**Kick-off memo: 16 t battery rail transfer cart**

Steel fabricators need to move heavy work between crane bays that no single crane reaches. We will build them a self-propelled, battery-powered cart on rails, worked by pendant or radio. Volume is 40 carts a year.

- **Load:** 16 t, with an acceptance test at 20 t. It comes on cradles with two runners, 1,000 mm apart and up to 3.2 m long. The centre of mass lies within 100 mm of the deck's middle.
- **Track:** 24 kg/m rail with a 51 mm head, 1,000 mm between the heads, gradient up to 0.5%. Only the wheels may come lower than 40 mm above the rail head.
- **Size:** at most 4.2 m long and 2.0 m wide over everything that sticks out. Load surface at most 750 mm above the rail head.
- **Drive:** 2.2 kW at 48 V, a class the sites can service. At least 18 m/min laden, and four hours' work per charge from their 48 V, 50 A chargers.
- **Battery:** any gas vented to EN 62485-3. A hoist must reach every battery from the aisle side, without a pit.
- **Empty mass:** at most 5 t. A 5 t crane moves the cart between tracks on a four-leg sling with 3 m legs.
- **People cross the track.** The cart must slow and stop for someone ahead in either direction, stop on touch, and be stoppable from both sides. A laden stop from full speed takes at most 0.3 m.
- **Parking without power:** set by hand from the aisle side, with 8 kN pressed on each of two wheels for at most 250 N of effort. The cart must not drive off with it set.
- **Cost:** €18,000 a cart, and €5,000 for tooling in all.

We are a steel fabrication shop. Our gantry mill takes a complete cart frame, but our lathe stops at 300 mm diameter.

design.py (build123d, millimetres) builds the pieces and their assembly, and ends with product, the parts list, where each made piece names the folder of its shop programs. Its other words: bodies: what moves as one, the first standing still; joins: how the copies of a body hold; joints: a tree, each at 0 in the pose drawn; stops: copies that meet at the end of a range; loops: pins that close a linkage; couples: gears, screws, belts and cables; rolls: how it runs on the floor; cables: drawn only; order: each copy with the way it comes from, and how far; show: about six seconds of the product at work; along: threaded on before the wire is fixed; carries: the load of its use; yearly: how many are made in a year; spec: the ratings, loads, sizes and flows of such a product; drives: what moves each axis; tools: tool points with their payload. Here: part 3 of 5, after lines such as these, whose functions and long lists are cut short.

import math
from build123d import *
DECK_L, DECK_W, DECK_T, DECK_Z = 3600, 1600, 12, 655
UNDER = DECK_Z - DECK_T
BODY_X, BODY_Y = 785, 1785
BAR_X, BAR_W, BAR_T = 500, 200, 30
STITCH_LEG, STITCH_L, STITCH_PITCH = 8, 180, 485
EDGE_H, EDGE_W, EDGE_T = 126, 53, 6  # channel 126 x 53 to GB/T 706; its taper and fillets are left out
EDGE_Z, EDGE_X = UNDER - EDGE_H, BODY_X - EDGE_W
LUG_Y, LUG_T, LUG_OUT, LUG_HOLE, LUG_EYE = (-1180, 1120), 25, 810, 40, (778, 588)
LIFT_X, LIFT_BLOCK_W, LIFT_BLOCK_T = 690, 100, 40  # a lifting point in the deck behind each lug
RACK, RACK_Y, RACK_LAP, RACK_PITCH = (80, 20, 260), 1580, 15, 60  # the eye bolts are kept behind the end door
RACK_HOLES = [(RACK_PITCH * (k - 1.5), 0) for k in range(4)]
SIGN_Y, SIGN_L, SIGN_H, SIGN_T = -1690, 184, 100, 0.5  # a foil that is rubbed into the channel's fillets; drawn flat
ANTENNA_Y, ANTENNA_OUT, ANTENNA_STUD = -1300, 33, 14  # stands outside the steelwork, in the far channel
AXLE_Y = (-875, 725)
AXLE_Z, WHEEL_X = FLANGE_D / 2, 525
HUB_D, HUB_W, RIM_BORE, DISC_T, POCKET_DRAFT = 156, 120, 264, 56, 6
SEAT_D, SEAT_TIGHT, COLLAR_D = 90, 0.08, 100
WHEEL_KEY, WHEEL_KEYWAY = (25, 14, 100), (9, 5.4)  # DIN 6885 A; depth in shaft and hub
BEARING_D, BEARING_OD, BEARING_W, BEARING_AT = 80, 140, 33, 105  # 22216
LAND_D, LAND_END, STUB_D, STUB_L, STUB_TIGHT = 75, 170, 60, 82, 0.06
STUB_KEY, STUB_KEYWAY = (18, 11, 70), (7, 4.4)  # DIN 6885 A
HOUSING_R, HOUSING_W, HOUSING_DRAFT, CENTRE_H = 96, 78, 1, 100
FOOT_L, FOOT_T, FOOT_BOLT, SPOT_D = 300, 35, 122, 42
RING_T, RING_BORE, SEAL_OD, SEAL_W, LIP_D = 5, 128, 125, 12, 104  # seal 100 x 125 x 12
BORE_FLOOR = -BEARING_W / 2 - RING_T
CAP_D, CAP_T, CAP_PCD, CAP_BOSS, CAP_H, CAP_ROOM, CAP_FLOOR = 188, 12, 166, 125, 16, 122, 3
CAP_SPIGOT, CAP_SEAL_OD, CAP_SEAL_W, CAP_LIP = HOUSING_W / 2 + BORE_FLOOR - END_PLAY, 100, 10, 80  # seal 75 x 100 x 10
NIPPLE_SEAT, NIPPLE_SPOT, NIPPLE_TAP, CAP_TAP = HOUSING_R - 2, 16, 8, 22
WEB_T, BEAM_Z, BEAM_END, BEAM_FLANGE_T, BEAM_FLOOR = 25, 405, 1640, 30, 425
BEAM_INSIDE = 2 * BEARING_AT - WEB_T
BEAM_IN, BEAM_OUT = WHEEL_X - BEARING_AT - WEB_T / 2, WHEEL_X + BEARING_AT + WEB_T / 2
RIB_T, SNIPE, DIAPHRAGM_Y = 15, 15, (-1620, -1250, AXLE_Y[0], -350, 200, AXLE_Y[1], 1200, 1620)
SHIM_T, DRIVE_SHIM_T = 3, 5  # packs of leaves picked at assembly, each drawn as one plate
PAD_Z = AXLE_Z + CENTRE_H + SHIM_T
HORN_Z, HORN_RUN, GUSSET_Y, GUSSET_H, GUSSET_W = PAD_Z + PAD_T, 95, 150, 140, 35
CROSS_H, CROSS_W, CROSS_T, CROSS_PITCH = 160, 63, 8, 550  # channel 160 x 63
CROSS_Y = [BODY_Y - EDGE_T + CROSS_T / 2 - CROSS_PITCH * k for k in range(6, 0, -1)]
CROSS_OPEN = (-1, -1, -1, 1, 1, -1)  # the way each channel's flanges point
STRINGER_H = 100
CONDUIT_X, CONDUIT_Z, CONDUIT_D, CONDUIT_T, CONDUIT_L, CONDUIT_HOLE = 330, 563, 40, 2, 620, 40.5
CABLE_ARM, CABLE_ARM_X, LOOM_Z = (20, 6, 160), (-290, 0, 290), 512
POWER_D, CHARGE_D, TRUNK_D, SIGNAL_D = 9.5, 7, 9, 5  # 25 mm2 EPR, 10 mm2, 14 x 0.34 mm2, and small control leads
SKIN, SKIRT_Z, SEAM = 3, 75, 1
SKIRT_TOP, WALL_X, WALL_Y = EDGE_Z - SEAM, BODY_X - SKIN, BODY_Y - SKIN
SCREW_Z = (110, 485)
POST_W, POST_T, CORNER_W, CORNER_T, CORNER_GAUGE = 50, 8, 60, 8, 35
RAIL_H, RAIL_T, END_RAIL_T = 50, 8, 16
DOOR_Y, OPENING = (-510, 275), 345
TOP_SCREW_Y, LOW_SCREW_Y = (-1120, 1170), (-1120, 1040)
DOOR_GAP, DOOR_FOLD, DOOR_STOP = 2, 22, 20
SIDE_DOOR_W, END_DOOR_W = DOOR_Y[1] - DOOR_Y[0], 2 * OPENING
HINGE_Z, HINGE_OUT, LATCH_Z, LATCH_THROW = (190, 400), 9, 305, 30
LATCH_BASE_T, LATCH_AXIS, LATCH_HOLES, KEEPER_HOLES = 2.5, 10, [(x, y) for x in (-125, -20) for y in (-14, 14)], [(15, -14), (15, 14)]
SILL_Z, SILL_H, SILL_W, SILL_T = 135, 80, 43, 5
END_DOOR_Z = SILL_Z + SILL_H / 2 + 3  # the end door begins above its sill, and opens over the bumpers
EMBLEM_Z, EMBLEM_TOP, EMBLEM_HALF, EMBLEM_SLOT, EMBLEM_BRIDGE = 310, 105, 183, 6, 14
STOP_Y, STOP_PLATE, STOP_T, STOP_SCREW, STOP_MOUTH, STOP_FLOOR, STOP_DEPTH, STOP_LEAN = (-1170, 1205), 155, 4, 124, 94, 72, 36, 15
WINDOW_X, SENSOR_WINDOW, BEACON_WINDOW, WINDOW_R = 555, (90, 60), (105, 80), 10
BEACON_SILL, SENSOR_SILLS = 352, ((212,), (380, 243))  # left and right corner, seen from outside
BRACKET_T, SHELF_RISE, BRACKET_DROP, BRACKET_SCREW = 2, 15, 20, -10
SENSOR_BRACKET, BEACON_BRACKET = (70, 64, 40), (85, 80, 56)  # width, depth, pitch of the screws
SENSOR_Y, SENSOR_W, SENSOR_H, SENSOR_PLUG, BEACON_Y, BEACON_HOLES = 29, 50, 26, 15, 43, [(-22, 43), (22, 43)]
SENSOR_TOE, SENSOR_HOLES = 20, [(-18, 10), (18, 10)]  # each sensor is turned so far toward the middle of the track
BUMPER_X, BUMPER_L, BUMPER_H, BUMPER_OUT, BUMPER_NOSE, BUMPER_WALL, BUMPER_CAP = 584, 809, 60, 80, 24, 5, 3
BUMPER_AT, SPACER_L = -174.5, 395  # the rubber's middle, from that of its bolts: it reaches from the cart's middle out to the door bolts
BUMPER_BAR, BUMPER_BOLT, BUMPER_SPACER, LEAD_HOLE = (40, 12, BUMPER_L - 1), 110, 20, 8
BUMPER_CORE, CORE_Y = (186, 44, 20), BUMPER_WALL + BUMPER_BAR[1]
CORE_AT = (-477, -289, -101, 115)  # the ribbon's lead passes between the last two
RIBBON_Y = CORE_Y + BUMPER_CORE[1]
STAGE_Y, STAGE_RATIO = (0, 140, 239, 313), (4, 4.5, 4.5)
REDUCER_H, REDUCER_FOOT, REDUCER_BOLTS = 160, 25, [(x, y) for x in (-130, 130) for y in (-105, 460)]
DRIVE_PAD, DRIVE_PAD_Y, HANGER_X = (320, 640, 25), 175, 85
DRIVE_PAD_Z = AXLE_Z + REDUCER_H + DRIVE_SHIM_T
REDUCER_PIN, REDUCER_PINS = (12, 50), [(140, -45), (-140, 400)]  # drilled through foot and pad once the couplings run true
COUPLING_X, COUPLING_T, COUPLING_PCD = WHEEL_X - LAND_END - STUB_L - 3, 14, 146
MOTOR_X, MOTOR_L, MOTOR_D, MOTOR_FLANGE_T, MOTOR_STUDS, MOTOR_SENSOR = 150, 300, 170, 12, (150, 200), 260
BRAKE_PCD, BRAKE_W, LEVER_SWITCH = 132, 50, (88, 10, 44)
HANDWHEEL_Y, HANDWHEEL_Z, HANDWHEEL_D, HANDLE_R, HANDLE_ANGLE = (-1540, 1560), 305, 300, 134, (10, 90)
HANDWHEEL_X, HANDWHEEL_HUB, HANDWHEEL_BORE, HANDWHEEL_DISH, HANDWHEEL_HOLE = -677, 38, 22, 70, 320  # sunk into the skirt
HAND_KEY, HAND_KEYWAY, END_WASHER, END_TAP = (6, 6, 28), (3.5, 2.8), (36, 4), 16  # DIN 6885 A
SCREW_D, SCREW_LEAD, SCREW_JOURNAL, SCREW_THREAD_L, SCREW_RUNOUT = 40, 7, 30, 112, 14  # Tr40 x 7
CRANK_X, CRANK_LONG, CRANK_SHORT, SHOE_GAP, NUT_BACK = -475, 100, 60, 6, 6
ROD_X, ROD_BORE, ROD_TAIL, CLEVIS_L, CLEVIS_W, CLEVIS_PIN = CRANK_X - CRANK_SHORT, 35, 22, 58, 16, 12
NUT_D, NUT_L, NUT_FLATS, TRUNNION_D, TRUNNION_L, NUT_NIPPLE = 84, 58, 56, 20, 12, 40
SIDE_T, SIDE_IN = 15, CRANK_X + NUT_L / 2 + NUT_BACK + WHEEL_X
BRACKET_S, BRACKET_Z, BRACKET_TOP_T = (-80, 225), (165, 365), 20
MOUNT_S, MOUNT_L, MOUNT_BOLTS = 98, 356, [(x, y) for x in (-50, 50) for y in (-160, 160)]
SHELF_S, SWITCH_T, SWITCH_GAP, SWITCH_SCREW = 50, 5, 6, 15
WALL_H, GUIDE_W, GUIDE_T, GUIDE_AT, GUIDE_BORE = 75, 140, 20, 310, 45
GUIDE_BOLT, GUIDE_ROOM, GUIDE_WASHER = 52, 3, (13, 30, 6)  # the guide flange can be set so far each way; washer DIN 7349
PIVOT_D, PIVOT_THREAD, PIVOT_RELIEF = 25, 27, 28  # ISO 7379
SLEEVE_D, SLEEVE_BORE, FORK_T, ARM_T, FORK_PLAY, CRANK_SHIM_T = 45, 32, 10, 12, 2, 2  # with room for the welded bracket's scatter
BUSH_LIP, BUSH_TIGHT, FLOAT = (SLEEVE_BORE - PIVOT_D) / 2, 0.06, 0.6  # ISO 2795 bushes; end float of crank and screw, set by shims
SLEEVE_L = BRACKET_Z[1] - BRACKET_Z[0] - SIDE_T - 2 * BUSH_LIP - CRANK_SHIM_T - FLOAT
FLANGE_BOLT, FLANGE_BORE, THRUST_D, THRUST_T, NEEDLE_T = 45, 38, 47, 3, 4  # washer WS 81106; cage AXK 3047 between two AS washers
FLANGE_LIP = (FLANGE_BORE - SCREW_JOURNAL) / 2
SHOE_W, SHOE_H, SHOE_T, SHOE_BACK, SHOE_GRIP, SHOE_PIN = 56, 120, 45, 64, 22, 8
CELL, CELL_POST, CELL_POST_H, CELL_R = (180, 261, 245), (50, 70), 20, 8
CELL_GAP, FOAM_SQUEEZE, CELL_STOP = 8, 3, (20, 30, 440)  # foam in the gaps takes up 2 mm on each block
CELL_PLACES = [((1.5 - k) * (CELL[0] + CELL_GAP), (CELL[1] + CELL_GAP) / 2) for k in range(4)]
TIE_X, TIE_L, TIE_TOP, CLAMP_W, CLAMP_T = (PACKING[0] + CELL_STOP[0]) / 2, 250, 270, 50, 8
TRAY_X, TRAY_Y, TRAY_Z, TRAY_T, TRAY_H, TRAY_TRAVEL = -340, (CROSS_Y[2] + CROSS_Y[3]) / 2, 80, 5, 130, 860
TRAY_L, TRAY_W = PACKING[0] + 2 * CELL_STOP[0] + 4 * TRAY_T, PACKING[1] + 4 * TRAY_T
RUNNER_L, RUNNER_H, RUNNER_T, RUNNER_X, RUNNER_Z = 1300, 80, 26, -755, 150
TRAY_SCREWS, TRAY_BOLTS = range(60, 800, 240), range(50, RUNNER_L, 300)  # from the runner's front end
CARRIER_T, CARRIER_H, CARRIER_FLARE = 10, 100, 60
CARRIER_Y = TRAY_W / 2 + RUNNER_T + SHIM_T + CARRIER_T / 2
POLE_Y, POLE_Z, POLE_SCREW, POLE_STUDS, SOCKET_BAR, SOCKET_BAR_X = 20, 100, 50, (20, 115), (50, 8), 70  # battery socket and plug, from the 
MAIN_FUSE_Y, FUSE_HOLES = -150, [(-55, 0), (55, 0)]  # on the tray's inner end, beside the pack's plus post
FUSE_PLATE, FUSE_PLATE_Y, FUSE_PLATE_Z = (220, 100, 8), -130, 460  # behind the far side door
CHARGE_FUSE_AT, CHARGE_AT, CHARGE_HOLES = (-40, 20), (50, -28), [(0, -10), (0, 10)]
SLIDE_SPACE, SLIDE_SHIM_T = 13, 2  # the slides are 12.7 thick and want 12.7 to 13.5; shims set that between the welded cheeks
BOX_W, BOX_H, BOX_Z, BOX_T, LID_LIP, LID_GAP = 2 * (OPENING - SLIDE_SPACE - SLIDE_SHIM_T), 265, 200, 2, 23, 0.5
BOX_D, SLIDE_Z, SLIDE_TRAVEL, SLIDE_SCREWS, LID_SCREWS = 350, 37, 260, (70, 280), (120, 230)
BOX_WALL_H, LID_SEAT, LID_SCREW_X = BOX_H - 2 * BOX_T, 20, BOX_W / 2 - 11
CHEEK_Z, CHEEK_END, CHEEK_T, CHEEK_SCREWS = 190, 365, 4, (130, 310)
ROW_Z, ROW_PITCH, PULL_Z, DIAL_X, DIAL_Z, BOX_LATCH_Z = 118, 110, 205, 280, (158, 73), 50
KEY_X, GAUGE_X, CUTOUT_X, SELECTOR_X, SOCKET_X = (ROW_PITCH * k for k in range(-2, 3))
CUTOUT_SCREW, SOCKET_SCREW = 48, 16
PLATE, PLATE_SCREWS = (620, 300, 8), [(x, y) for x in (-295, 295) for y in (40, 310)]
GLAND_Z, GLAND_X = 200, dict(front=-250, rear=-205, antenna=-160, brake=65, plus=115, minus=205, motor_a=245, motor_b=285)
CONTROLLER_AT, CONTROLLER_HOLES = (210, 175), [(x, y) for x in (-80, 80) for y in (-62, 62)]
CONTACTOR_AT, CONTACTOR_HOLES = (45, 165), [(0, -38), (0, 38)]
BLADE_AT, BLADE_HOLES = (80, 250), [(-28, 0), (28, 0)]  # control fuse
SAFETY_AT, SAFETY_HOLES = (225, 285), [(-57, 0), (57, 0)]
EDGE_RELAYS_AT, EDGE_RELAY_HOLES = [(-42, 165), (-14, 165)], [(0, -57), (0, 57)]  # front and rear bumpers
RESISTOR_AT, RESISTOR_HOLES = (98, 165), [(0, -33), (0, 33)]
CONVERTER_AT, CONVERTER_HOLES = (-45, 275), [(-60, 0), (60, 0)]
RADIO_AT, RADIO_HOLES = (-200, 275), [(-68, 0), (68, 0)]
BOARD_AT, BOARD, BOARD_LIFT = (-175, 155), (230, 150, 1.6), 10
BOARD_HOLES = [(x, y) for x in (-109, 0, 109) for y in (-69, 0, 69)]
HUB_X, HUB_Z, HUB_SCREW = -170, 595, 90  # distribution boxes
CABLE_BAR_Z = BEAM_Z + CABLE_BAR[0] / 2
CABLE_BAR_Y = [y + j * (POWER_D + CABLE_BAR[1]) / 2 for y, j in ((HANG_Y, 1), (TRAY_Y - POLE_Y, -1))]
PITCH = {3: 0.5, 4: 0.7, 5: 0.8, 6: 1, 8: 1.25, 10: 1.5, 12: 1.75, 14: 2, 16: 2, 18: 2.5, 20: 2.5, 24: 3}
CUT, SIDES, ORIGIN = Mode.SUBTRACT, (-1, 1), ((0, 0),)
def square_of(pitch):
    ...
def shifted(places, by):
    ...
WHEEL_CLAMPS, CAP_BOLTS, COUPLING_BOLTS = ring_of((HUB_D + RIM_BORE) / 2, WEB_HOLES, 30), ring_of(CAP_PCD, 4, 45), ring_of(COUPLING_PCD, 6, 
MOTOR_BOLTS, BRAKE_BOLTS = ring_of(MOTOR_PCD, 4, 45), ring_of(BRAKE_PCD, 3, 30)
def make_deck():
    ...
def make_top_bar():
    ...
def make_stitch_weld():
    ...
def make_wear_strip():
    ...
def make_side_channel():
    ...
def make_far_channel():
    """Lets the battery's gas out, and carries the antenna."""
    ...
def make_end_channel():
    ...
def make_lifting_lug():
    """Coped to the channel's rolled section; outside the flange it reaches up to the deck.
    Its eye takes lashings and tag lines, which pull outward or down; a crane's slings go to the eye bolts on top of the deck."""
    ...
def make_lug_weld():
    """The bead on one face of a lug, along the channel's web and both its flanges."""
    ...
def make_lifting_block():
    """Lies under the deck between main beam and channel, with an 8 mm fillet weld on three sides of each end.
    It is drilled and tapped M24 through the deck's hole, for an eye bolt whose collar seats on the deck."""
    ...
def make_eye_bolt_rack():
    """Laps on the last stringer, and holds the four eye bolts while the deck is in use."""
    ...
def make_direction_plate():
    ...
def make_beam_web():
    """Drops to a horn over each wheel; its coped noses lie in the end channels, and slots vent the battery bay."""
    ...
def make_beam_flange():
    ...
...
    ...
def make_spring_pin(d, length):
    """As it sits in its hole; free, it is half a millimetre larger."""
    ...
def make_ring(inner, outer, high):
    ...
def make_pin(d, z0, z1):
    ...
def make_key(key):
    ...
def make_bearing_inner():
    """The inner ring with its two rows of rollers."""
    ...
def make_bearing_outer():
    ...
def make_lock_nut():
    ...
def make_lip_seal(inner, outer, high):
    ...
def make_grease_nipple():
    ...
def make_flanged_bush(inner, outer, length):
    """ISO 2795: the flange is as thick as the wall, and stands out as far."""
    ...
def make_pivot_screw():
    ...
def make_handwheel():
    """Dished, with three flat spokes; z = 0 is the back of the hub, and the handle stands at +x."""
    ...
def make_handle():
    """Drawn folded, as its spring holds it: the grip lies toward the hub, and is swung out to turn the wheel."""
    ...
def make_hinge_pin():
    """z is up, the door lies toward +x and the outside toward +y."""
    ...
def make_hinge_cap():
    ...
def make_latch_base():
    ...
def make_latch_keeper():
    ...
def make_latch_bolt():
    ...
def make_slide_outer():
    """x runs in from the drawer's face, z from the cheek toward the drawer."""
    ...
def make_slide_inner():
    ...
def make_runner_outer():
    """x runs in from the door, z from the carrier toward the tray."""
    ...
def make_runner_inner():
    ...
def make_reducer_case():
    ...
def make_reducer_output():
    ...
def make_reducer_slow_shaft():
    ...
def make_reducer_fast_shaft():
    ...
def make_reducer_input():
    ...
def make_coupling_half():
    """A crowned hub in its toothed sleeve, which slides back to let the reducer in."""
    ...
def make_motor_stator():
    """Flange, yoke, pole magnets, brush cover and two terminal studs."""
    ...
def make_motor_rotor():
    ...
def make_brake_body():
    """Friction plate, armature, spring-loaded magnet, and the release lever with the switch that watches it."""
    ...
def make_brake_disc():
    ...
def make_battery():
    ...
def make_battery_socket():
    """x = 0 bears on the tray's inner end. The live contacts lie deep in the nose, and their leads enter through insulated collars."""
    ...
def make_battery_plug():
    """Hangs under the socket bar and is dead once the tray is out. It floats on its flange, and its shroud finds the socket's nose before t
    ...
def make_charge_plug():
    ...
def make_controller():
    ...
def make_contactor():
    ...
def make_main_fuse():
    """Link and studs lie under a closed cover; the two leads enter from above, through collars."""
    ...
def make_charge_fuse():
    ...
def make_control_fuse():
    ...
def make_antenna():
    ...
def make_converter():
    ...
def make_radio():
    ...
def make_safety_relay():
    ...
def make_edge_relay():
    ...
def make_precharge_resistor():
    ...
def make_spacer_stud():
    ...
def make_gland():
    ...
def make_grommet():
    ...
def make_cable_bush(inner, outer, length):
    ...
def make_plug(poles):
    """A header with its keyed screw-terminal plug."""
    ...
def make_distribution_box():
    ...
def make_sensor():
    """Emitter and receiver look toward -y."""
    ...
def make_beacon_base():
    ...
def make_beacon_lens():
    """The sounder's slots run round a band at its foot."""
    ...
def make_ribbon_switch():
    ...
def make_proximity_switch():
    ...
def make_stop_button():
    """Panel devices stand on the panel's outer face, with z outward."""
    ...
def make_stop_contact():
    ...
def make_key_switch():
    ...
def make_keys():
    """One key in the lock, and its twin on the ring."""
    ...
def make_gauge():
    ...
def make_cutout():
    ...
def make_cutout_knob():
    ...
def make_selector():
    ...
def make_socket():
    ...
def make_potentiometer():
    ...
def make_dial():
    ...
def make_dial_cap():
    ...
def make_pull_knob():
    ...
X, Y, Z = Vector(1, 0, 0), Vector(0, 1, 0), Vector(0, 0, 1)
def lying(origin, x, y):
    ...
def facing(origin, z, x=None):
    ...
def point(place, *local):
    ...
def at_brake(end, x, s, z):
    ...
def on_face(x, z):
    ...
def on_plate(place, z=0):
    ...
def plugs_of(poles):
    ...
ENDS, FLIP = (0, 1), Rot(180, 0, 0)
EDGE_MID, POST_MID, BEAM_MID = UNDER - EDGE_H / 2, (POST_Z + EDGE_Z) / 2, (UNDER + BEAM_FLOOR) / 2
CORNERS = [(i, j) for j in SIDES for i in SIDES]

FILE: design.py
STITCH_Y = [[STITCH_PITCH * (k - (count - 1) / 2) for k in range(count)] + [j * (DECK_L - STITCH_L) / 2 for j in SIDES] for count in (7, 6)]  # inside, outside
STITCHES = [lying((i * (BAR_X + k * BAR_W / 2), y, DECK_Z), i * k * X, Z) for i in SIDES for k in SIDES for y in STITCH_Y[k > 0]]
LUGS = [lying((i * (EDGE_X + EDGE_T), y, EDGE_MID), i * X, Z) for i in SIDES for y in LUG_Y]
LIFT_POINTS = [facing((i * LIFT_X, y, UNDER), Z, i * X) for i in SIDES for y in LUG_Y]
EYE_RACK = lying(((RIB_T + RACK[1]) / 2, RACK_Y, UNDER - STRINGER_H + RACK_LAP - RACK[0] / 2), Z, X)
ANTENNA = Pos(EDGE_X + ANTENNA_OUT, ANTENNA_Y, EDGE_Z + EDGE_T)
CONDUITS = [facing((i * CONDUIT_X, y + CROSS_PITCH / 2, CONDUIT_Z - (CONDUIT_HOLE - CONDUIT_D) / 2), Y) for y in CROSS_Y[1:4:2] for i in SIDES]
END_WALLS = [lying((0, j * BODY_Y, 0), -j * X, Z) for j in SIDES]
DOORS = [(lying((-BODY_X, DOOR_Y[0], 0), Y, -X), SIDE_DOOR_W), (lying((BODY_X, DOOR_Y[1], 0), -Y, X), SIDE_DOOR_W), (lying((-OPENING, BODY_Y, 0), X, Y), END_DOOR_W)]
LEAVES = [place * lying((width / 2, 0, (low + SKIRT_TOP - SEAM) / 2), X, Z) for (place, width), low in zip(DOORS, (SKIRT_Z, SKIRT_Z, END_DOOR_Z))]
HINGES = [place * Pos(0, HINGE_OUT, z) for place, width in DOORS for z in HINGE_Z]

LATCHES = [place * lying((width - DOOR_GAP, 0, LATCH_Z), X, -Z) for place, width in DOORS]
STOPS = [facing((i * BODY_X, y, EMBLEM_Z), i * X, Y) for y in STOP_Y for i in SIDES]
SENSORS = [wall * lying((i * WINDOW_X, z, 0), X, -Z) for wall in END_WALLS for i in SIDES for z in SENSOR_SILLS[i > 0]]
SENSOR_SEATS = [place * Pos(0, SENSOR_Y, SHELF_RISE) * Rot(0, 0, -i * SENSOR_TOE) for place, i in zip(SENSORS, 2 * [i for i in SIDES for z in SENSOR_SILLS[i > 0]])]
BEACONS = [wall * lying((-WINDOW_X, BEACON_SILL, 0), X, -Z) for wall in END_WALLS]
BUMPERS = [wall * lying((i * BUMPER_X, SCREW_Z[0], 0), i * Y, Z) for wall in END_WALLS for i in SIDES]  # z runs from the cart's middle outward
BRACKET_SCREWS = [place * facing((k * size[2] / 2, 0, BRACKET_SCREW), -Y) for places, size in ((SENSORS, SENSOR_BRACKET), (BEACONS, BEACON_BRACKET)) for place in places for k in SIDES]
STOP_SCREWS = [stop * Pos(u, v) for stop in STOPS for u, v in square_of(STOP_SCREW)]
END_POSTS = [lying((i * OPENING, j * WALL_Y, POST_MID), i * X, -j * Y) for i, j in CORNERS]
SIDE_SCREWS = [facing((i * BODY_X, y, z), i * X) for end in ENDS for i in SIDES for y, z in
               [(y, z) for y in (SIDES[end] * (WALL_Y - CORNER_GAUGE), DOOR_Y[end] + SIDES[end] * POST_W / 2) for z in SCREW_Z]
               + [(LOW_SCREW_Y[end], SCREW_Z[0]), (TOP_SCREW_Y[end], SCREW_Z[1])]]
END_SCREWS = [wall * Pos(i * x, z) for wall in END_WALLS for i in SIDES for x, z in [(OPENING + POST_W / 2, z) for z in SCREW_Z] + [(WALL_X - CORNER_GAUGE, SCREW_Z[1])]]

WHEELS = [facing((i * WHEEL_X, y, AXLE_Z), i * X, i * Y) for y in AXLE_Y for i in SIDES]
HOUSINGS = [wheel * Rot(0, turn, 0) * Pos(0, 0, BEARING_AT) for wheel in WHEELS for turn in (180, 0)]  # inner, outer
CAPS = [housing * Pos(0, 0, HOUSING_W / 2) for housing in HOUSINGS]
THROUGH_CAPS, BLIND_CAPS = CAPS[4::2], CAPS[:4] + CAPS[5::2]
FEET = [housing * facing((k * FOOT_BOLT, CENTRE_H - FOOT_T, 0), -Y) for housing in HOUSINGS for k in SIDES]
PADS = [(i * WHEEL_X + k * BEARING_AT, y, k) for i in SIDES for k in SIDES for y in AXLE_Y]
REDUCER = lying((0, AXLE_Y[1], AXLE_Z), Y, Z)
REDUCER_FEET = [facing((x, AXLE_Y[1] + y, AXLE_Z + REDUCER_H - REDUCER_FOOT), -Z) for x, y in REDUCER_BOLTS]
COUPLINGS = [wheel * Pos(0, 0, COUPLING_X - WHEEL_X) for wheel in WHEELS[2:]]
MOTOR = REDUCER * Pos(STAGE_Y[3], 0, MOTOR_X)
BRAKE = MOTOR * Pos(0, 0, MOTOR_L)

INWARD = [-way * Y for way in SIDES]
SCREWS = [facing(at_brake(end, -WHEEL_X, 0, HANDWHEEL_Z), -X, (-Z).rotate(Axis.X, HANDLE_ANGLE[end])) for end in ENDS]
HANDWHEELS = [screw * Pos(0, 0, SCREW_SEAT) for screw in SCREWS]
FLANGES = [facing(at_brake(end, k * (SIDE_IN + SIDE_T) - WHEEL_X, 0, HANDWHEEL_Z), k * X, Y) for end in ENDS for k in SIDES]
SLEEVES = [Pos(*at_brake(end, CRANK_X, CRANK_LONG, BRACKET_Z[0] + SIDE_T + CRANK_SHIM_T + BUSH_LIP + SLEEVE_L / 2)) for end in ENDS]
RODS = [facing(at_brake(end, ROD_X, CRANK_LONG, AXLE_Z), INWARD[end], Z) for end in ENDS]
SHOE_BACKS = [RODS[end] * Pos(0, 0, rod_length(end) - SHOE_GRIP) for end in ENDS]
GUIDES = [(at_brake(end, ROD_X, BRACKET_S[1] - GUIDE_T / 2, AXLE_Z), (ROD_X, AXLE_Y[end] + SIDES[end] * GUIDE_AT, AXLE_Z)) for end in ENDS]
GUIDE_FACES = [facing(GUIDES[end][1], INWARD[end], X) * Pos(0, 0, GUIDE_T / 2) for end in ENDS]
ROD_BUSHES = [place for end in ENDS for place in (facing(GUIDES[end][0], INWARD[end]) * Pos(0, 0, GUIDE_T / 2), GUIDE_FACES[end] * FLIP)]
GUIDE_FIXINGS = [place * Pos(k * GUIDE_BOLT, 0, GUIDE_T) for place in GUIDE_FACES for k in SIDES]
NUTS = [facing(at_brake(end, CRANK_X, 0, HANDWHEEL_Z), SIDES[end] * X, -Z) for end in ENDS]
SWITCHES = [rod * Pos(0, 0, -ROD_TAIL - SWITCH_GAP) for rod in RODS]

TRAY = Pos(TRAY_X, TRAY_Y, TRAY_Z)
CELLS = [TRAY * Rot(0, 0, turn) * Pos(x, y, TRAY_T) for turn in (0, 180) for x, y in CELL_PLACES]
RUNNERS = [facing((RUNNER_X, TRAY_Y + j * (TRAY_W / 2 + RUNNER_T), RUNNER_Z), -j * Y, X) for j in SIDES]
POLES = TRAY * Pos(TRAY_L / 2, 0, POLE_Z)
POLE_FIXINGS = [POLES * facing((6, j * POLE_SCREW, 0), X) for j in SIDES] + [POLES * facing((SOCKET_BAR_X, j * POLE_SCREW, 14), -Z) for j in SIDES]
FUSE_FACE = facing((BEAM_OUT + FUSE_PLATE[2], FUSE_PLATE_Y, FUSE_PLATE_Z), X, Y)
MAIN_FUSE, CHARGE_FUSE, CHARGE_PLUG = POLES * facing((0, MAIN_FUSE_Y, 0), X, Y), FUSE_FACE * Pos(*CHARGE_FUSE_AT), FUSE_FACE * Pos(*CHARGE_AT)
HUBS = [facing((HUB_X, y + CROSS_T / 2, HUB_Z), Y, X) for y in (CROSS_Y[0], CROSS_Y[-1])]

BOX = Pos(0, -BODY_Y, BOX_Z)
SLIDES = [BOX * facing((i * (OPENING - SLIDE_SHIM_T), 0, SLIDE_Z), -i * X, Y) for i in SIDES]
BOX_LATCH, BOX_KEEPER = (BOX * facing((x, 0, BOX_LATCH_Z), -Y, -X) for x in (-BOX_W / 2, DOOR_GAP - OPENING))
GLANDS = [BOX * facing((x, BOX_D, GLAND_Z), Y) for x in GLAND_X.values()]
LID_FIXINGS = [BOX * Pos(i * LID_SCREW_X, y, BOX_H - BOX_T) for i in SIDES for y in LID_SCREWS]
SOCKET_FIXINGS = [on_face(SOCKET_X, ROW_Z) * Pos(u, v) for u, v in square_of(2 * SOCKET_SCREW)]
BEHIND, BEHIND_SKIN = (Pos(0, 0, -t) * FLIP for t in (BOX_T, SKIN))

if __name__ == "__main__":
    bolt, screw, cap_screw = make_hex_bolt, make_button_screw, make_cap_screw

    def each(piece, places):
        return [place * piece for place in places]

    assembly = Compound(children=[
        facing((0, 0, UNDER), Z, Y) * make_deck(),  # Deck-1
        *each(make_top_bar(), [facing((i * BAR_X, 0, DECK_Z + BAR_T / 2), Y, X) for i in SIDES]),  # Top bar
        *each(make_stitch_weld(), STITCHES),  # Stitch weld
        *each(make_wear_strip(), [facing((i * BAR_X, 0, DECK_Z + BAR_T), Z, Y) for i in SIDES]),  # Wear strip
        lying((-EDGE_X, 0, EDGE_MID), Z, -X) * make_side_channel(),  # Side channel-1
        lying((EDGE_X, 0, EDGE_MID), Z, X) * make_far_channel(),  # Far channel-1
        *each(make_end_channel(), [lying((0, j * BODY_Y, EDGE_MID), Z, -j * Y) for j in SIDES]),  # End channel
        *each(make_lifting_lug(), LUGS),  # Lifting lug
        *each(make_lug_weld(), [lug * Rot(turn, 0, 0) * Pos(0, 0, LUG_T / 2) for lug in LUGS for turn in (0, 180)]),  # Lug weld
        facing((-EDGE_X - EDGE_T, SIGN_Y, EDGE_MID), -X, Y) * make_direction_plate(),  # Direction plate-1
        *each(make_beam_web(), [lying((i * WHEEL_X + k * BEARING_AT, 0, UNDER), Y, Z) for i in SIDES for k in SIDES]),  # Beam web
        *each(make_beam_flange(), [lying((i * WHEEL_X, 0, z), Y, X) for i in SIDES for z in (BEAM_FLOOR + BEAM_FLANGE_T / 2, UNDER - BEAM_FLANGE_T / 2)]),  # Beam flange
        *each(make_diaphragm(), [lying((i * WHEEL_X, y, BEAM_MID), X, Z) for i in SIDES for y in DIAPHRAGM_Y]),  # Diaphragm
        *each(make_bearing_pad(), [facing((x, y, PAD_Z), Z, -k * Y) for x, y, k in PADS]),  # Bearing pad
        *each(make_gusset(), [lying((x + k * WEB_T / 2, y + j * GUSSET_Y, HORN_Z), k * X, Z) for x, y, k in PADS for j in SIDES]),  # Gusset
        *each(make_cross_beam(), [lying((0, y - j * CROSS_T / 2, UNDER - CROSS_H / 2), Z, j * Y) for y, j in zip(CROSS_Y, CROSS_OPEN)]),  # Cross beam
        *each(make_stringer(), [lying((0, y + CROSS_PITCH / 2, UNDER), Y, Z) for y in CROSS_Y]),  # Stringer
        *each(make_outrigger(), [lying((i * BEAM_OUT, y, UNDER), i * X, Z) for i in SIDES for y in CROSS_Y]),  # Outrigger
        *each(make_lifting_block(), LIFT_POINTS),  # Lifting block
        *each(make_deck_plug(), LIFT_POINTS),  # Deck plug
        EYE_RACK * make_eye_bolt_rack(),  # Eye bolt rack-1
        *each(make_eye_bolt(), [EYE_RACK * facing((x, RACK[1] / 2, z), Y, X) for z, x in RACK_HOLES]),  # Eye bolt
        *each(make_conduit(), CONDUITS),  # Conduit
        *each(make_cable_bush(33.6, 36.06, 12), [place * Rot(turn, 0, 0) * Pos(0, 0, -CONDUIT_L / 2) for place in CONDUITS for turn in (0, 180)]),  # Conduit bush
        *each(make_cable_arm(), [lying((x, y + (CROSS_T + CABLE_ARM[2]) / 2, LOOM_Z - (SIGNAL_D + CABLE_ARM[1]) / 2), X, Z) for y in CROSS_Y[::5] for x in CABLE_ARM_X]),  # Cable arm
        *each(make_cable_bar(), [lying((0, y, CABLE_BAR_Z), Z, Y) for y in CABLE_BAR_Y]),  # Cable bar
        FUSE_FACE * Pos(0, 0, -FUSE_PLATE[2]) * make_fuse_plate(),  # Fuse plate-1
        *each(make_drive_hanger(), [lying((i * HANGER_X, AXLE_Y[1], DRIVE_PAD_Z + DRIVE_PAD[2]), Y, Z) for i in SIDES]),  # Drive hanger
        Pos(0, AXLE_Y[1] + DRIVE_PAD_Y, DRIVE_PAD_Z) * make_drive_pad(),  # Drive pad-1
        *each(make_brake_pad(), [Pos(*at_brake(end, -WHEEL_X, MOUNT_S, BEAM_Z - BRACKET_TOP_T / 2)) for end in ENDS]),  # Brake pad
        *each(make_rod_guide(), [lying(pair[1], X, Z) for pair in GUIDES]),  # Rod guide
        *each(make_tray_carrier(), [lying((0, TRAY_Y + j * CARRIER_Y, 0), X, Z) for j in SIDES]),  # Tray carrier
        lying((TRAY_X + TRAY_L / 2 + SOCKET_BAR_X, TRAY_Y, RUNNER_Z + (CARRIER_H + SOCKET_BAR[1]) / 2), X, Z) * make_socket_bar(),  # Socket bar-1
        *each(make_corner_post(), [lying((i * WALL_X, j * WALL_Y, POST_MID), -i * X, -j * Y) for i, j in CORNERS]),  # Corner post
        *each(make_door_post(), [lying((i * WALL_X, DOOR_Y[j > 0], POST_MID), j * Y, -i * X) for i, j in CORNERS] + END_POSTS[1:]),  # Door post
        END_POSTS[0] * make_keeper_post(),  # Keeper post-1
        *each(make_front_rail(), [facing((i * (WALL_X - RAIL_T / 2), LOW_SCREW_Y[0], SCREW_Z[0]), Y, Z) for i in SIDES]),  # Front rail
        *each(make_rear_rail(), [facing((i * (WALL_X - RAIL_T / 2), LOW_SCREW_Y[1], SCREW_Z[0]), Y, Z) for i in SIDES]),  # Rear rail
        *each(make_skirt_tab(), [facing((i * (WALL_X - RAIL_T / 2), y, SCREW_Z[1]), Z, Y) for y in TOP_SCREW_Y for i in SIDES]),  # Skirt tab
        *each(make_end_rail(), [facing((i * BUMPER_X, j * (WALL_Y - END_RAIL_T / 2), SCREW_Z[0]), i * X, Z) for i, j in CORNERS]),  # End rail
        *each(make_bumper_strut(), [lying((i * WHEEL_X + k * (BEAM_INSIDE - RIB_T) / 2, 0, 0), j * Y, Z) for i, j in CORNERS for k in SIDES]),  # Bumper strut
        *each(make_door_stop(), [place * Pos(width - DOOR_STOP / 2, -SKIN - DOOR_STOP / 2, LATCH_Z) for place, width in DOORS]),  # Door stop
        *each(make_sill(), [lying((0, j * WALL_Y, SILL_Z), Z, -j * Y) for j in SIDES]),  # Sill
        *each(make_cheek(), [BOX * lying((i * (OPENING + CHEEK_T / 2), 0, 0), Y, Z) for i in SIDES]),  # Cheek

        lying((SKIN / 2 - BODY_X, AXLE_Y[0], EMBLEM_Z), Y, Z) * make_front_near_panel(),  # Front near panel-1
        lying((BODY_X - SKIN / 2, AXLE_Y[0], EMBLEM_Z), Y, Z) * make_front_far_panel(),  # Front far panel-1
        lying((SKIN / 2 - BODY_X, AXLE_Y[1], EMBLEM_Z), Y, Z) * make_rear_near_panel(),  # Rear near panel-1
        lying((BODY_X - SKIN / 2, AXLE_Y[1], EMBLEM_Z), Y, Z) * make_rear_far_panel(),  # Rear far panel-1
        *each(make_beacon_panel(), [wall * Pos(-WINDOW_X, SKIRT_Z) for wall in END_WALLS]),  # Beacon panel
        *each(make_sensor_panel(), [wall * Pos(WINDOW_X, SKIRT_Z) for wall in END_WALLS]),  # Sensor panel
        *each(screw(8, 12), SIDE_SCREWS + END_SCREWS),  # Skirt screw
        *each(make_side_door(), LEAVES[:2]),  # Side door
        LEAVES[2] * make_end_door(),  # End door-1
        *each(make_hinge_pin(), HINGES),  # Hinge pin
        *each(make_hinge_cap(), HINGES),  # Hinge cap
        *each(make_latch_base(), LATCHES),  # Latch base
        *each(make_latch_bolt(), LATCHES),  # Latch bolt
        *each(make_latch_keeper(), LATCHES),  # Latch keeper
        *each(make_stop_plate(), STOPS),  # Stop plate
        *each(make_stop_well(), STOPS),  # Stop well
        *each(screw(6, 12), [place * Pos(0, 0, STOP_T) for place in STOP_SCREWS]),  # Stop plate screw
        *each(make_clinch_nut(6), [place * BEHIND_SKIN for place in STOP_SCREWS]),  # Stop plate nut
        *each(make_stop_button(), [stop * Pos(0, 0, -STOP_DEPTH) for stop in STOPS]),  # Stop button
        *each(make_stop_contact(), [stop * Pos(0, 0, -STOP_DEPTH) for stop in STOPS]),  # Stop contact
        *each(make_sensor_bracket(), SENSORS),  # Sensor bracket
        *each(make_sensor(), SENSOR_SEATS),  # Sensor
        *each(cap_screw(4, 35), [seat * Pos(u, v, SENSOR_H) for seat in SENSOR_SEATS for u, v in SENSOR_HOLES]),  # Sensor screw
        *each(make_insert_nut(4), [seat * Pos(u, v, -BRACKET_T) * FLIP for seat in SENSOR_SEATS for u, v in SENSOR_HOLES]),  # Sensor nut
        *each(make_beacon_bracket(), BEACONS),  # Beacon bracket
        *each(make_beacon_base(), [place * Pos(0, BEACON_Y, SHELF_RISE) for place in BEACONS]),  # Beacon base
        *each(make_beacon_lens(), [place * Pos(0, BEACON_Y, SHELF_RISE) for place in BEACONS]),  # Beacon lens
        *each(screw(4, 8), [place * Pos(u, v, SHELF_RISE - BRACKET_T) * FLIP for place in BEACONS for u, v in BEACON_HOLES]),  # Beacon screw
        *each(screw(5, 8), [place * Pos(0, 0, BRACKET_T) for place in BRACKET_SCREWS]),  # Bracket screw
        *each(make_clinch_nut(5), [place * BEHIND_SKIN for place in BRACKET_SCREWS]),  # Bracket nut
        *each(make_bumper(), [place * Pos(0, 0, BUMPER_AT) for place in BUMPERS]),  # Bumper
        *each(make_bumper_cap(), [place * Pos(0, 0, BUMPER_AT + k * (BUMPER_L + BUMPER_CAP) / 2) for place in BUMPERS for k in SIDES]),  # Bumper cap
        *each(make_bumper_bar(), [place * Pos(0, BUMPER_WALL) for place in BUMPERS]),  # Bumper bar
        *each(make_bumper_spacer(), BUMPERS),  # Bumper spacer
        *each(make_bumper_core(), [place * lying((0, CORE_Y + BUMPER_CORE[1] / 2, z), Z, Y) for place in BUMPERS for z in CORE_AT]),  # Bumper core
        *each(make_ribbon_switch(), [place * Pos(0, RIBBON_Y, BUMPER_AT) for place in BUMPERS]),  # Ribbon switch
        *each(bolt(8, 35), [place * facing((0, -SKIN - END_RAIL_T, k * BUMPER_BOLT), -Y) for place in BUMPERS for k in SIDES]),  # Bumper bolt
        *each(make_cable_bush(5.2, LEAD_HOLE + 0.06, SKIN + END_RAIL_T + CORE_Y), [place * facing((0, -SKIN - END_RAIL_T, 0), Y) for place in BUMPERS]),  # Lead bush

        *each(make_wheel(), WHEELS),  # Wheel
        *each(make_idle_shaft(), WHEELS[:2]),  # Idle shaft
        *each(make_drive_shaft(), WHEELS[2:]),  # Drive shaft
        *each(make_key(WHEEL_KEY), [wheel * Pos(SEAT_D / 2 - WHEEL_KEYWAY[0], 0) for wheel in WHEELS]),  # Wheel key
        *each(make_spacer(), [wheel * Pos(0, 0, HUB_W / 2) for wheel in WHEELS]),  # Spacer
        *each(make_housing(), HOUSINGS),  # Housing
        *each(make_lip_seal(COLLAR_D, SEAL_OD, SEAL_W), [place * Pos(0, 0, BORE_FLOOR - SEAL_W) for place in HOUSINGS]),  # Housing seal
        *each(make_bearing_inner(), HOUSINGS),  # Bearing inner ring
        *each(make_bearing_outer(), HOUSINGS),  # Bearing outer ring
        *each(make_locating_ring(), [place * Pos(0, 0, k * (BEARING_W + RING_T) / 2) for place in HOUSINGS[::2] for k in SIDES]),  # Locating ring
        *each(make_lock_nut(), [place * Pos(0, 0, BEARING_W / 2) for place in HOUSINGS]),  # Lock nut
        *each(make_blind_cap(), BLIND_CAPS),  # Blind cap
        *each(make_through_cap(), THROUGH_CAPS),  # Through cap
        *each(make_lip_seal(LAND_D, CAP_SEAL_OD, CAP_SEAL_W), [cap * Pos(0, 0, CAP_H - CAP_SEAL_W) for cap in THROUGH_CAPS]),  # Cap seal
        *each(bolt(10, 30), [cap * Pos(u, v, CAP_T) for cap in CAPS for u, v in CAP_BOLTS]),  # Cap bolt
        *each(make_grease_nipple(), [facing(point(place, 0, -NIPPLE_SEAT, 0), -Z, INWARD[k // 4]) for k, place in enumerate(HOUSINGS)]),  # Grease nipple
        *each(make_housing_shim(), [place * lying((0, CENTRE_H, 0), X, -Z) for place in HOUSINGS]),  # Housing shim
        *each(make_ring(21, 37, 3), FEET),  # Housing washer
        *each(bolt(20, 65), [foot * Pos(0, 0, 3) for foot in FEET]),  # Housing bolt

        REDUCER * make_reducer_case(),  # Reducer case-1
        REDUCER * make_reducer_output(),  # Reducer output-1
        REDUCER * Pos(STAGE_Y[1], 0) * make_reducer_slow_shaft(),  # Reducer slow shaft-1
        REDUCER * Pos(STAGE_Y[2], 0) * make_reducer_fast_shaft(),  # Reducer fast shaft-1
        REDUCER * Pos(STAGE_Y[3], 0) * make_reducer_input(),  # Reducer input-1
        *each(make_ring(17, 30, 3), REDUCER_FEET),  # Reducer washer
        *each(bolt(16, 55), [foot * Pos(0, 0, 3) for foot in REDUCER_FEET]),  # Reducer bolt
        *each(make_reducer_shim(), [facing((x, AXLE_Y[1] + y, AXLE_Z + REDUCER_H), Z, math.copysign(1, x) * Y) for x, y in REDUCER_BOLTS]),  # Reducer shim
        *each(make_spring_pin(*REDUCER_PIN), [Pos(x, AXLE_Y[1] + y, DRIVE_PAD_Z - DRIVE_SHIM_T / 2) for x, y in REDUCER_PINS]),  # Reducer pin
        *each(make_coupling_half(), COUPLINGS + [place * FLIP for place in COUPLINGS]),  # Coupling half
        *each(make_key(STUB_KEY), [wheel * Pos(STUB_D / 2 - STUB_KEYWAY[0], 0, -LAND_END - STUB_L / 2) for wheel in WHEELS[2:]]),  # Coupling key
        *each(bolt(10, 40), [place * FLIP * Pos(u, v, COUPLING_T) for place in COUPLINGS for u, v in COUPLING_BOLTS]),  # Coupling bolt
        *each(make_insert_nut(10), [place * Pos(u, v, COUPLING_T) for place in COUPLINGS for u, v in COUPLING_BOLTS]),  # Coupling nut
        MOTOR * make_motor_stator(),  # Motor stator-1
        MOTOR * make_motor_rotor(),  # Motor rotor-1
        *each(cap_screw(12, 30), [MOTOR * Pos(u, v, MOTOR_FLANGE_T) for u, v in MOTOR_BOLTS]),  # Motor screw
        BRAKE * make_brake_body(),  # Motor brake-1
        BRAKE * make_brake_disc(),  # Motor brake disc-1
        *each(cap_screw(6, 60), [BRAKE * Pos(u, v, BRAKE_W) for u, v in BRAKE_BOLTS]),  # Motor brake screw

        *each(make_bracket_top(), [lying(at_brake(end, -WHEEL_X, MOUNT_S, BRACKET_Z[1] + BRACKET_TOP_T / 2), X, INWARD[end]) for end in ENDS]),  # Bracket top
        *each(make_bracket_side(), [lying(at_brake(end, k * (SIDE_IN + SIDE_T / 2) - WHEEL_X, 0, HANDWHEEL_Z), INWARD[end], Z) for end in ENDS for k in SIDES]),  # Bracket side
        *each(make_bracket_shelf(), [lying(at_brake(end, -WHEEL_X, CRANK_LONG, BRACKET_Z[0] + SIDE_T / 2), X, INWARD[end]) for end in ENDS]),  # Bracket shelf
        *each(make_guide_wall(), [lying(pair[0], X, Z) for pair in GUIDES]),  # Guide wall
        *each(make_switch_plate(), [lying(at_brake(end, ROD_X, SHELF_S - SWITCH_T / 2, AXLE_Z), X, Z) for end in ENDS]),  # Switch plate
        *each(screw(5, 12), [facing(at_brake(end, ROD_X + k * SWITCH_SCREW, SHELF_S - SWITCH_T, BRACKET_Z[0] + SIDE_T / 2), -INWARD[end]) for end in ENDS for k in SIDES]),  # Switch plate screw
        *each(bolt(12, 35), [facing(at_brake(end, u - WHEEL_X, MOUNT_S + v, BRACKET_Z[1]), -Z) for end in ENDS for u, v in MOUNT_BOLTS]),  # Bracket bolt

        *each(make_flanged_bush(ROD_BORE, GUIDE_BORE, 25), ROD_BUSHES),  # Rod bush
        *each(make_guide_flange(), [place * Pos(0, 0, GUIDE_T / 2) * FLIP for place in GUIDE_FACES]),  # Guide flange
        *each(make_ring(*GUIDE_WASHER), GUIDE_FIXINGS),  # Guide washer
        *each(bolt(12, 45), [place * Pos(0, 0, GUIDE_WASHER[2]) for place in GUIDE_FIXINGS]),  # Guide bolt
        *each(make_crank_sleeve(), SLEEVES),  # Crank sleeve
        *each(make_crank_fork(), [lying(at_brake(end, CRANK_X, CRANK_LONG, HANDWHEEL_Z + k * ((NUT_FLATS + FORK_T) / 2 + FORK_PLAY)), -INWARD[end], X) for end in ENDS for k in SIDES]),  # Crank fork
        *each(make_crank_arm(), [lying(at_brake(end, CRANK_X, CRANK_LONG, AXLE_Z), -X, Y) for end in ENDS]),  # Crank arm
        *each(make_flanged_bush(PIVOT_D, SLEEVE_BORE, 32), [sleeve * Rot(turn, 0, 0) * Pos(0, 0, SLEEVE_L / 2) for sleeve in SLEEVES for turn in (180, 0)]),  # Crank bush
        *each(make_ring(PIVOT_D, 35, CRANK_SHIM_T), [sleeve * Pos(0, 0, -SLEEVE_L / 2 - BUSH_LIP - CRANK_SHIM_T) for sleeve in SLEEVES]),  # Crank shim
        *each(make_pivot_screw(), [facing(at_brake(end, CRANK_X, CRANK_LONG, BRACKET_Z[0]), -Z) for end in ENDS]),  # Pivot screw
        *each(make_brake_screw(), SCREWS),  # Brake screw
        *each(make_brake_nut(), NUTS),  # Brake nut
        *each(make_grease_nipple(), [nut * facing((0, NUT_NIPPLE, 0), Y, X) for nut in NUTS]),  # Grease nipple
        *each(make_bearing_flange(), [place * Pos(0, 0, GUIDE_T / 2) * FLIP for place in FLANGES]),  # Bearing flange
        *each(make_flanged_bush(SCREW_JOURNAL, FLANGE_BORE, 20), [place * FLIP for place in FLANGES]),  # Screw bush
        *each(make_ring(SCREW_JOURNAL, THRUST_D, THRUST_T), [place * Pos(0, 0, -FLANGE_LIP - NEEDLE_T - THRUST_T) for place in FLANGES]),  # Thrust washer
        *each(make_ring(SCREW_JOURNAL, 42, NEEDLE_T), [place * Pos(0, 0, -FLANGE_LIP - NEEDLE_T) for place in FLANGES[::2]]),  # Screw shim
        *each(make_ring(SCREW_JOURNAL, THRUST_D, NEEDLE_T), [place * Pos(0, 0, -FLANGE_LIP - NEEDLE_T) for place in FLANGES[1::2]]),  # Thrust bearing
        *each(bolt(12, 35), [place * Pos(k * FLANGE_BOLT, 0, GUIDE_T) for place in FLANGES for k in SIDES]),  # Flange bolt
        RODS[0] * make_front_rod(),  # Front rod-1
        RODS[1] * make_rear_rod(),  # Rear rod-1
        *each(make_spring_pin(CLEVIS_PIN, 32), [rod * facing((0, 0, 0), X, Y) for rod in RODS]),  # Clevis pin
        *each(make_brake_shoe(), [back * Rot(90, 0, 0) for back in SHOE_BACKS]),  # Brake shoe
        *each(make_spring_pin(SHOE_PIN, 55), [back * facing((0, 0, SHOE_GRIP / 2), Y, X) for back in SHOE_BACKS]),  # Shoe pin
        *each(make_proximity_switch(), SWITCHES),  # Release switch
        *each(make_nut(18, 24, 4), [facing(at_brake(end, ROD_X, SHELF_S + (k - 1) * SWITCH_T / 2, AXLE_Z), k * INWARD[end], X) for end in ENDS for k in SIDES]),  # Release switch nut
        *each(make_handwheel(), HANDWHEELS),  # Handwheel
        *each(make_handle(), [place * Pos(HANDLE_R, 0, HANDWHEEL_DISH + 13) for place in HANDWHEELS]),  # Handle
        *each(make_key(HAND_KEY), [place * Pos(HANDWHEEL_BORE / 2 - HAND_KEYWAY[0], 0, HANDWHEEL_HUB / 2) for place in HANDWHEELS]),  # Handwheel key
        *each(make_end_washer(), [place * Pos(0, 0, HANDWHEEL_HUB) for place in HANDWHEELS]),  # End washer
        *each(cap_screw(8, 16), [place * Pos(0, 0, HANDWHEEL_HUB + END_WASHER[1]) for place in HANDWHEELS]),  # Handwheel screw

        TRAY * make_battery_tray(),  # Battery tray-1
        *each(make_runner_outer(), RUNNERS),  # Runner outer
        *each(make_runner_inner(), RUNNERS),  # Runner inner
        *each(make_runner_shim(), [lying(point(runner, RUNNER_L / 2, 0, -SHIM_T / 2), X, Z) * Pos(0, 0, -SHIM_T / 2) for runner in RUNNERS]),  # Runner shim
        *each(bolt(8, 20), [runner * Pos(x, 0, -SHIM_T - CARRIER_T) * FLIP for runner in RUNNERS for x in TRAY_BOLTS]),  # Tray bolt
        *each(screw(8, 12), [runner * Pos(x, 0, RUNNER_T + TRAY_T) for runner in RUNNERS for x in TRAY_SCREWS]),  # Tray screw
        POLES * make_battery_plug(),  # Battery plug-1
        POLES * make_battery_socket(),  # Battery socket-1
        *each(screw(6, 12), POLE_FIXINGS),  # Battery plug screw
        *each(make_battery_stop(), [TRAY * lying((i * TIE_X, 0, TRAY_T + CELL_STOP[1] / 2), X, Z) for i in SIDES]),  # Battery stop
        TRAY * Pos(0, 0, TRAY_T) * make_battery_packing(),  # Battery packing-1
        *each(make_battery(), CELLS),  # Battery
        TRAY * Pos(0, 0, TRAY_T + CELL[2]) * make_clamp_bar(),  # Clamp bar-1
        *each(make_pin(8, -TIE_L, 0), [TRAY * Pos(i * TIE_X, 0, TIE_TOP) for i in SIDES]),  # Tie rod
        *each(make_nut(8), [TRAY * Pos(i * TIE_X, 0, TRAY_T + CELL_STOP[1]) for i in SIDES]),  # Tie nut
        *each(make_insert_nut(8), [TRAY * Pos(i * TIE_X, 0, TRAY_T + CELL[2] + CLAMP_T) for i in SIDES]),  # Clamp nut
        MAIN_FUSE * make_main_fuse(),  # Main fuse-1
        CHARGE_FUSE * make_charge_fuse(),  # Charge fuse-1
        *each(screw(5, 10), [fuse * Pos(u, v, 4) for fuse in (MAIN_FUSE, CHARGE_FUSE) for u, v in FUSE_HOLES]),  # Fuse screw
        CHARGE_PLUG * make_charge_plug(),  # Charge plug-1
        *each(cap_screw(4, 20), [CHARGE_PLUG * Pos(u, v, 16) for u, v in CHARGE_HOLES]),  # Charge plug screw
        *each(make_distribution_box(), HUBS),  # Distribution box
        *each(make_grommet(), [facing((i * CONDUIT_X, CROSS_Y[k] - CROSS_T / 2, CONDUIT_Z), Y) for i, k in ((-1, 0), (1, 0), (-1, 5))]),  # Grommet
        *each(screw(5, 10), [hub * Pos(k * HUB_SCREW, 0, 4) for hub in HUBS for k in SIDES]),  # Distribution box screw

        BOX * make_box_shell(),  # Box shell-1
        *each(make_box_side(), [BOX * lying((i * BOX_W / 2, BOX_D / 2, 0), -i * Y, Z) for i in SIDES]),  # Box side
        BOX * lying((0, BOX_D / 2, BOX_H), X, -Y) * make_box_lid(),  # Box lid-1
        *each(screw(4, 8), [place * Pos(0, 0, BOX_T) for place in LID_FIXINGS]),  # Lid screw
        *each(make_clinch_nut(4), [place * BEHIND for place in LID_FIXINGS]),  # Lid nut
        *each(make_slide_outer(), SLIDES),  # Slide outer
        *each(make_slide_inner(), SLIDES),  # Slide inner
        *each(make_slide_shim(), [lying(point(slide, sum(CHEEK_SCREWS) / 2, 0, -SLIDE_SHIM_T / 2), Y, Z) * Pos(0, 0, -SLIDE_SHIM_T / 2) for slide in SLIDES]),  # Slide shim
        *each(screw(5, 10), [slide * Pos(y, 0, -SLIDE_SHIM_T - CHEEK_T) * FLIP for slide in SLIDES for y in CHEEK_SCREWS]),  # Cheek screw
        *each(screw(5, 6), [slide * Pos(y, 0, SLIDE_SPACE + BOX_T) for slide in SLIDES for y in SLIDE_SCREWS]),  # Slide screw
        BOX * Pos(0, BOX_D / 2, BOX_T) * make_backplate(),  # Backplate-1
        *each(screw(5, 10), [BOX * Pos(u, v) * FLIP for u, v in PLATE_SCREWS] + [on_plate(place, 4) for place in UNIT_SCREWS]),  # Box screw
        *each(screw(5, 8), [on_face(CUTOUT_X + k * CUTOUT_SCREW, ROW_Z) for k in SIDES]),  # Disconnect screw
        on_plate(CONTROLLER_AT) * make_controller(),  # Motor controller-1
        on_plate(CONTACTOR_AT) * make_contactor(),  # Contactor-1
        on_plate(BLADE_AT) * make_control_fuse(),  # Control fuse-1
        on_plate(CONVERTER_AT) * make_converter(),  # Converter-1
        on_plate(RADIO_AT) * make_radio(),  # Radio receiver-1
        on_plate(SAFETY_AT) * make_safety_relay(),  # Safety relay-1
        *each(make_edge_relay(), [on_plate(place) for place in EDGE_RELAYS_AT]),  # Edge relay
        on_plate(RESISTOR_AT) * make_precharge_resistor(),  # Precharge resistor-1
        ANTENNA * make_antenna(),  # Antenna-1
        ANTENNA * Pos(0, 0, -EDGE_T) * FLIP * make_nut(6, 10, 3),  # Antenna nut-1
        *each(make_spacer_stud(), [on_plate(place) for place in shifted(BOARD_HOLES, BOARD_AT)]),  # Board spacer
        on_plate(BOARD_AT, BOARD_LIFT) * make_relay_board(),  # Relay board-1
        *each(make_plug(2), plugs_of(2)),  # Plug 2-way
        *each(make_plug(4), plugs_of(4)),  # Plug 4-way
        *each(make_plug(6), plugs_of(6)),  # Plug 6-way
        *each(make_plug(7), plugs_of(7)),  # Plug 7-way
        *each(make_plug(8), plugs_of(8)),  # Plug 8-way
        *each(make_plug(9), plugs_of(9)),  # Plug 9-way
        *each(make_plug(10), plugs_of(10)),  # Plug 10-way
        *each(make_plug(11), plugs_of(11)),  # Plug 11-way
        *each(make_plug(14), plugs_of(14)),  # Plug 14-way
        *each(screw(3, 6), [on_plate(place, BOARD_LIFT + BOARD[2]) for place in shifted(BOARD_HOLES, BOARD_AT)]),  # Board screw
        *each(screw(3, 8), [place * Pos(0, 0, 3) for place in SOCKET_FIXINGS]),  # Socket screw
        *each(make_clinch_nut(3), [place * BEHIND for place in SOCKET_FIXINGS]),  # Socket nut
        *each(make_gland(), GLANDS),  # Gland
        *each(make_nut(16, 24, 8), [place * BEHIND for place in GLANDS]),  # Gland nut
        on_face(KEY_X, ROW_Z) * make_key_switch(),  # Key switch-1
        on_face(KEY_X, ROW_Z) * make_keys(),  # Keys-1
        on_face(SELECTOR_X, ROW_Z) * make_selector(),  # Selector-1
        *each(make_nut(22, 27, 6), [on_face(x, ROW_Z) * BEHIND for x in (KEY_X, SELECTOR_X)]),  # Switch nut
        on_face(GAUGE_X, ROW_Z) * make_gauge(),  # Charge gauge-1
        on_face(GAUGE_X, ROW_Z) * BEHIND * make_nut(52, 60, 8),  # Gauge nut-1
        on_face(CUTOUT_X, ROW_Z) * make_cutout(),  # Disconnect switch-1
        on_face(CUTOUT_X, ROW_Z) * make_cutout_knob(),  # Disconnect knob-1
        on_face(SOCKET_X, ROW_Z) * make_socket(),  # Pendant socket-1
        *each(make_potentiometer(), [on_face(DIAL_X, z) for z in DIAL_Z]),  # Potentiometer
        *each(make_nut(10, 16, 5), [on_face(DIAL_X, z) for z in DIAL_Z]),  # Potentiometer nut
        *each(make_dial(), [on_face(DIAL_X, z) for z in DIAL_Z]),  # Dial
        *each(make_dial_cap(), [on_face(DIAL_X, z) for z in DIAL_Z]),  # Dial cap
        on_face(0, PULL_Z) * make_pull_knob(),  # Pull knob-1
        on_face(0, PULL_Z) * BEHIND * make_insert_nut(8),  # Pull knob nut-1
        BOX_LATCH * make_latch_base(),  # Drawer latch base-1
        BOX_LATCH * make_latch_bolt(),  # Drawer latch bolt-1
        BOX_KEEPER * make_latch_keeper(),  # Drawer latch keeper-1
        *each(screw(4, 10), [BOX_LATCH * Pos(u, v, LATCH_BASE_T) for u, v in LATCH_HOLES]),  # Latch screw
        *each(make_insert_nut(4), [BOX_LATCH * Pos(u, v) * BEHIND for u, v in LATCH_HOLES]),  # Latch nut
        *each(screw(4, 12), [BOX_KEEPER * Pos(u, v, LATCH_BASE_T) for u, v in KEEPER_HOLES]),  # Keeper screw
    ])


# ---------------------------------------------------------------- pieces
YELLOW, GREY, BLUE, DARK, S235 = "#f5b800 paint", "#50535a paint", "#0f5fc8 paint", "#2b2b2d paint", "mild steel S235"
MACHINE_BLUE, BLACK, RED = "#1f5f8b paint", "black plastic", "#d8232f plastic"


def made(material, finish, *names):
    return {name: {"folder": name.lower().replace(" ", "_"), "material": material, "finish": finish} for name in names}


def bought(name, finish, material, grams, *threads):
    return {"bought": name, "finish": finish, "material": material, "grams": grams, "threads": list(threads)}


def thread(male, d, pitch, start, end):
    start, end = ([0, 0, v] if isinstance(v, (int, float)) else list(v) for v in (start, end))
    return {"male": male, "d": d, "pitch": pitch, "from": start, "to": end}


def tapped(d, places, z0, z1):
    return [thread(False, d, PITCH[d], (u, v, z0), (u, v, z1)) for u, v in places]


# Screws without a lock nut are set with threadlocker, and the bearing caps with liquid gasket; neither is drawn
STANDARD = {
    "Skirt screw": "ISO7380 M8x12", "Stop plate screw": "ISO7380 M6x12", "Stop plate nut": "CLINCH M6", "Sensor screw": "ISO4762 M4x35",
    "Sensor nut": "ISO10511 M4", "Beacon screw": "ISO7380 M4x8", "Bracket screw": "ISO7380 M5x8", "Bracket nut": "CLINCH M5", "Bumper bolt": "ISO4017 M8x35",
    "Cap bolt": "ISO4017 M10x30", "Housing washer": "ISO7089 M20", "Housing bolt": "ISO4017 M20x65", "Reducer washer": "ISO7089 M16",
    "Reducer bolt": "ISO4017 M16x55", "Coupling bolt": "ISO4017 M10x40", "Coupling nut": "ISO7040 M10", "Motor screw": "ISO4762 M12x30",
    "Motor brake screw": "ISO4762 M6x60", "Bracket bolt": "ISO4017 M12x35", "Flange bolt": "ISO4017 M12x35", "Switch plate screw": "ISO7380 M5x12",
    "Handwheel screw": "ISO4762 M8x16", "Tray bolt": "ISO4017 M8x20", "Tray screw": "ISO7380 M8x12", "Tie rod": f"ROD M8x{TIE_L}", "Tie nut": "ISO4032 M8",
    "Clamp nut": "ISO7040 M8", "Fuse screw": "ISO7380 M5x10", "Charge plug screw": "ISO4762 M4x20", "Distribution box screw": "ISO7380 M5x10",
    "Lid screw": "ISO7380 M4x8", "Lid nut": "CLINCH M4", "Cheek screw": "ISO7380 M5x10", "Slide screw": "ISO7380 M5x6", "Box screw": "ISO7380 M5x10",
    "Disconnect screw": "ISO7380 M5x8", "Board screw": "ISO7380 M3x6", "Socket screw": "ISO7380 M3x8", "Socket nut": "CLINCH M3", "Gland": "GLAND M16",
    "Gland nut": "ISO4035 M16x1.5", "Antenna nut": "ISO4035 M6x0.75", "Potentiometer nut": "ISO4035 M10x0.75", "Pull knob nut": "ISO7040 M8",
    "Latch screw": "ISO7380 M4x10", "Latch nut": "ISO10511 M4", "Keeper screw": "ISO7380 M4x12", "Guide bolt": "ISO4017 M12x45", "Battery plug screw": "ISO7380 M6x12"}
GEARBOX = "three-stage helical gear reducer 81:1, 2500 N m, double output shaft, oil filled"
TRACTION = "DC traction motor 48 V 2.2 kW 1500 rpm, flange FF215, with thermal switch"
HOLDING = "spring-applied disc brake 25 N m, coil 24 V 30 W, with a hand release and its positive-break switch, closed only while the lever is home"
ROLLERS, SLIDE = "spherical roller bearing 22216, 80 x 140 x 33", "ball-bearing drawer slide 350 x 45 x 12.7, 45 kg"
RUNNER = "heavy-duty ball-bearing slide 1300 x 80 x 26, travel 860, 500 kg a pair, locks shut and open"
HINGE, BARREL, BRIGHT_BARREL = "weld-on lift-off barrel hinge 16 x 80", "weld-on barrel bolt 140 mm", "stainless barrel bolt 140 mm"
BEACON, STOP, LOCK = "LED beacon with sounder 24 V 3 W", "emergency stop button 22 mm, two closed contacts 24 V 3 A", "key switch 22 mm, off-on-reset, 24 V 3 A, with two keys"
DISCONNECT, DIAL = "emergency disconnect switch 48 V 250 A", "control knob with cap for a 6 mm shaft"

PIECES = {
    **made(S235, YELLOW, "Deck", "Top bar", "Side channel", "Far channel", "End channel", "Lifting lug", "Beam web", "Beam flange", "Diaphragm", "Bearing pad", "Gusset",
           "Cross beam", "Stringer", "Outrigger", "Conduit", "Cable arm", "Fuse plate", "Drive hanger", "Drive pad", "Brake pad", "Rod guide", "Corner post",
           "Door post", "Keeper post", "Front rail", "Rear rail", "Skirt tab", "End rail", "Bumper strut", "Door stop", "Sill", "Cheek", "Tray carrier", "Socket bar",
           "Front near panel", "Front far panel", "Rear near panel", "Rear far panel", "Beacon panel", "Sensor panel", "Side door", "End door"),
    **made(S235, DARK, "Bracket top", "Bracket side", "Bracket shelf", "Guide wall", "Switch plate", "Bearing flange", "Guide flange", "Crank fork", "Crank arm",
           "Battery tray", "Battery stop", "Clamp bar", "Blind cap", "Through cap"),
    **made("structural steel S355", DARK, "Crank sleeve"),
    **made(S235, "zinc steel", "Bumper bar", "Bumper spacer", "End washer"),
    **made("steel DC01", GREY, "Box shell", "Box side", "Box lid"),
    **made("steel DC01", "zinc steel", "Sensor bracket"),
    **made("galvanised steel DX51D", "zinc steel", "Housing shim", "Reducer shim", "Runner shim", "Slide shim"),
    **made("steel DC01", BLUE, "Beacon bracket"),
    **made("aluminium 5052-H32", "#f09a18 paint", "Direction plate"),
    **made("aluminium 5052-H32", "aluminium", "Backplate"),
    **made("rubber EPDM", "black rubber", "Bumper", "Bumper cap"),
    **made("foam", "grey plastic", "Bumper core", "Battery packing"),
    **made("rubber NBR", "#5b5b62 plastic", "Wear strip"),
    **made(S235, BLUE, "Stop plate", "Stop well"),
    **made("alloy steel 42CrMo4", DARK, "Wheel"),
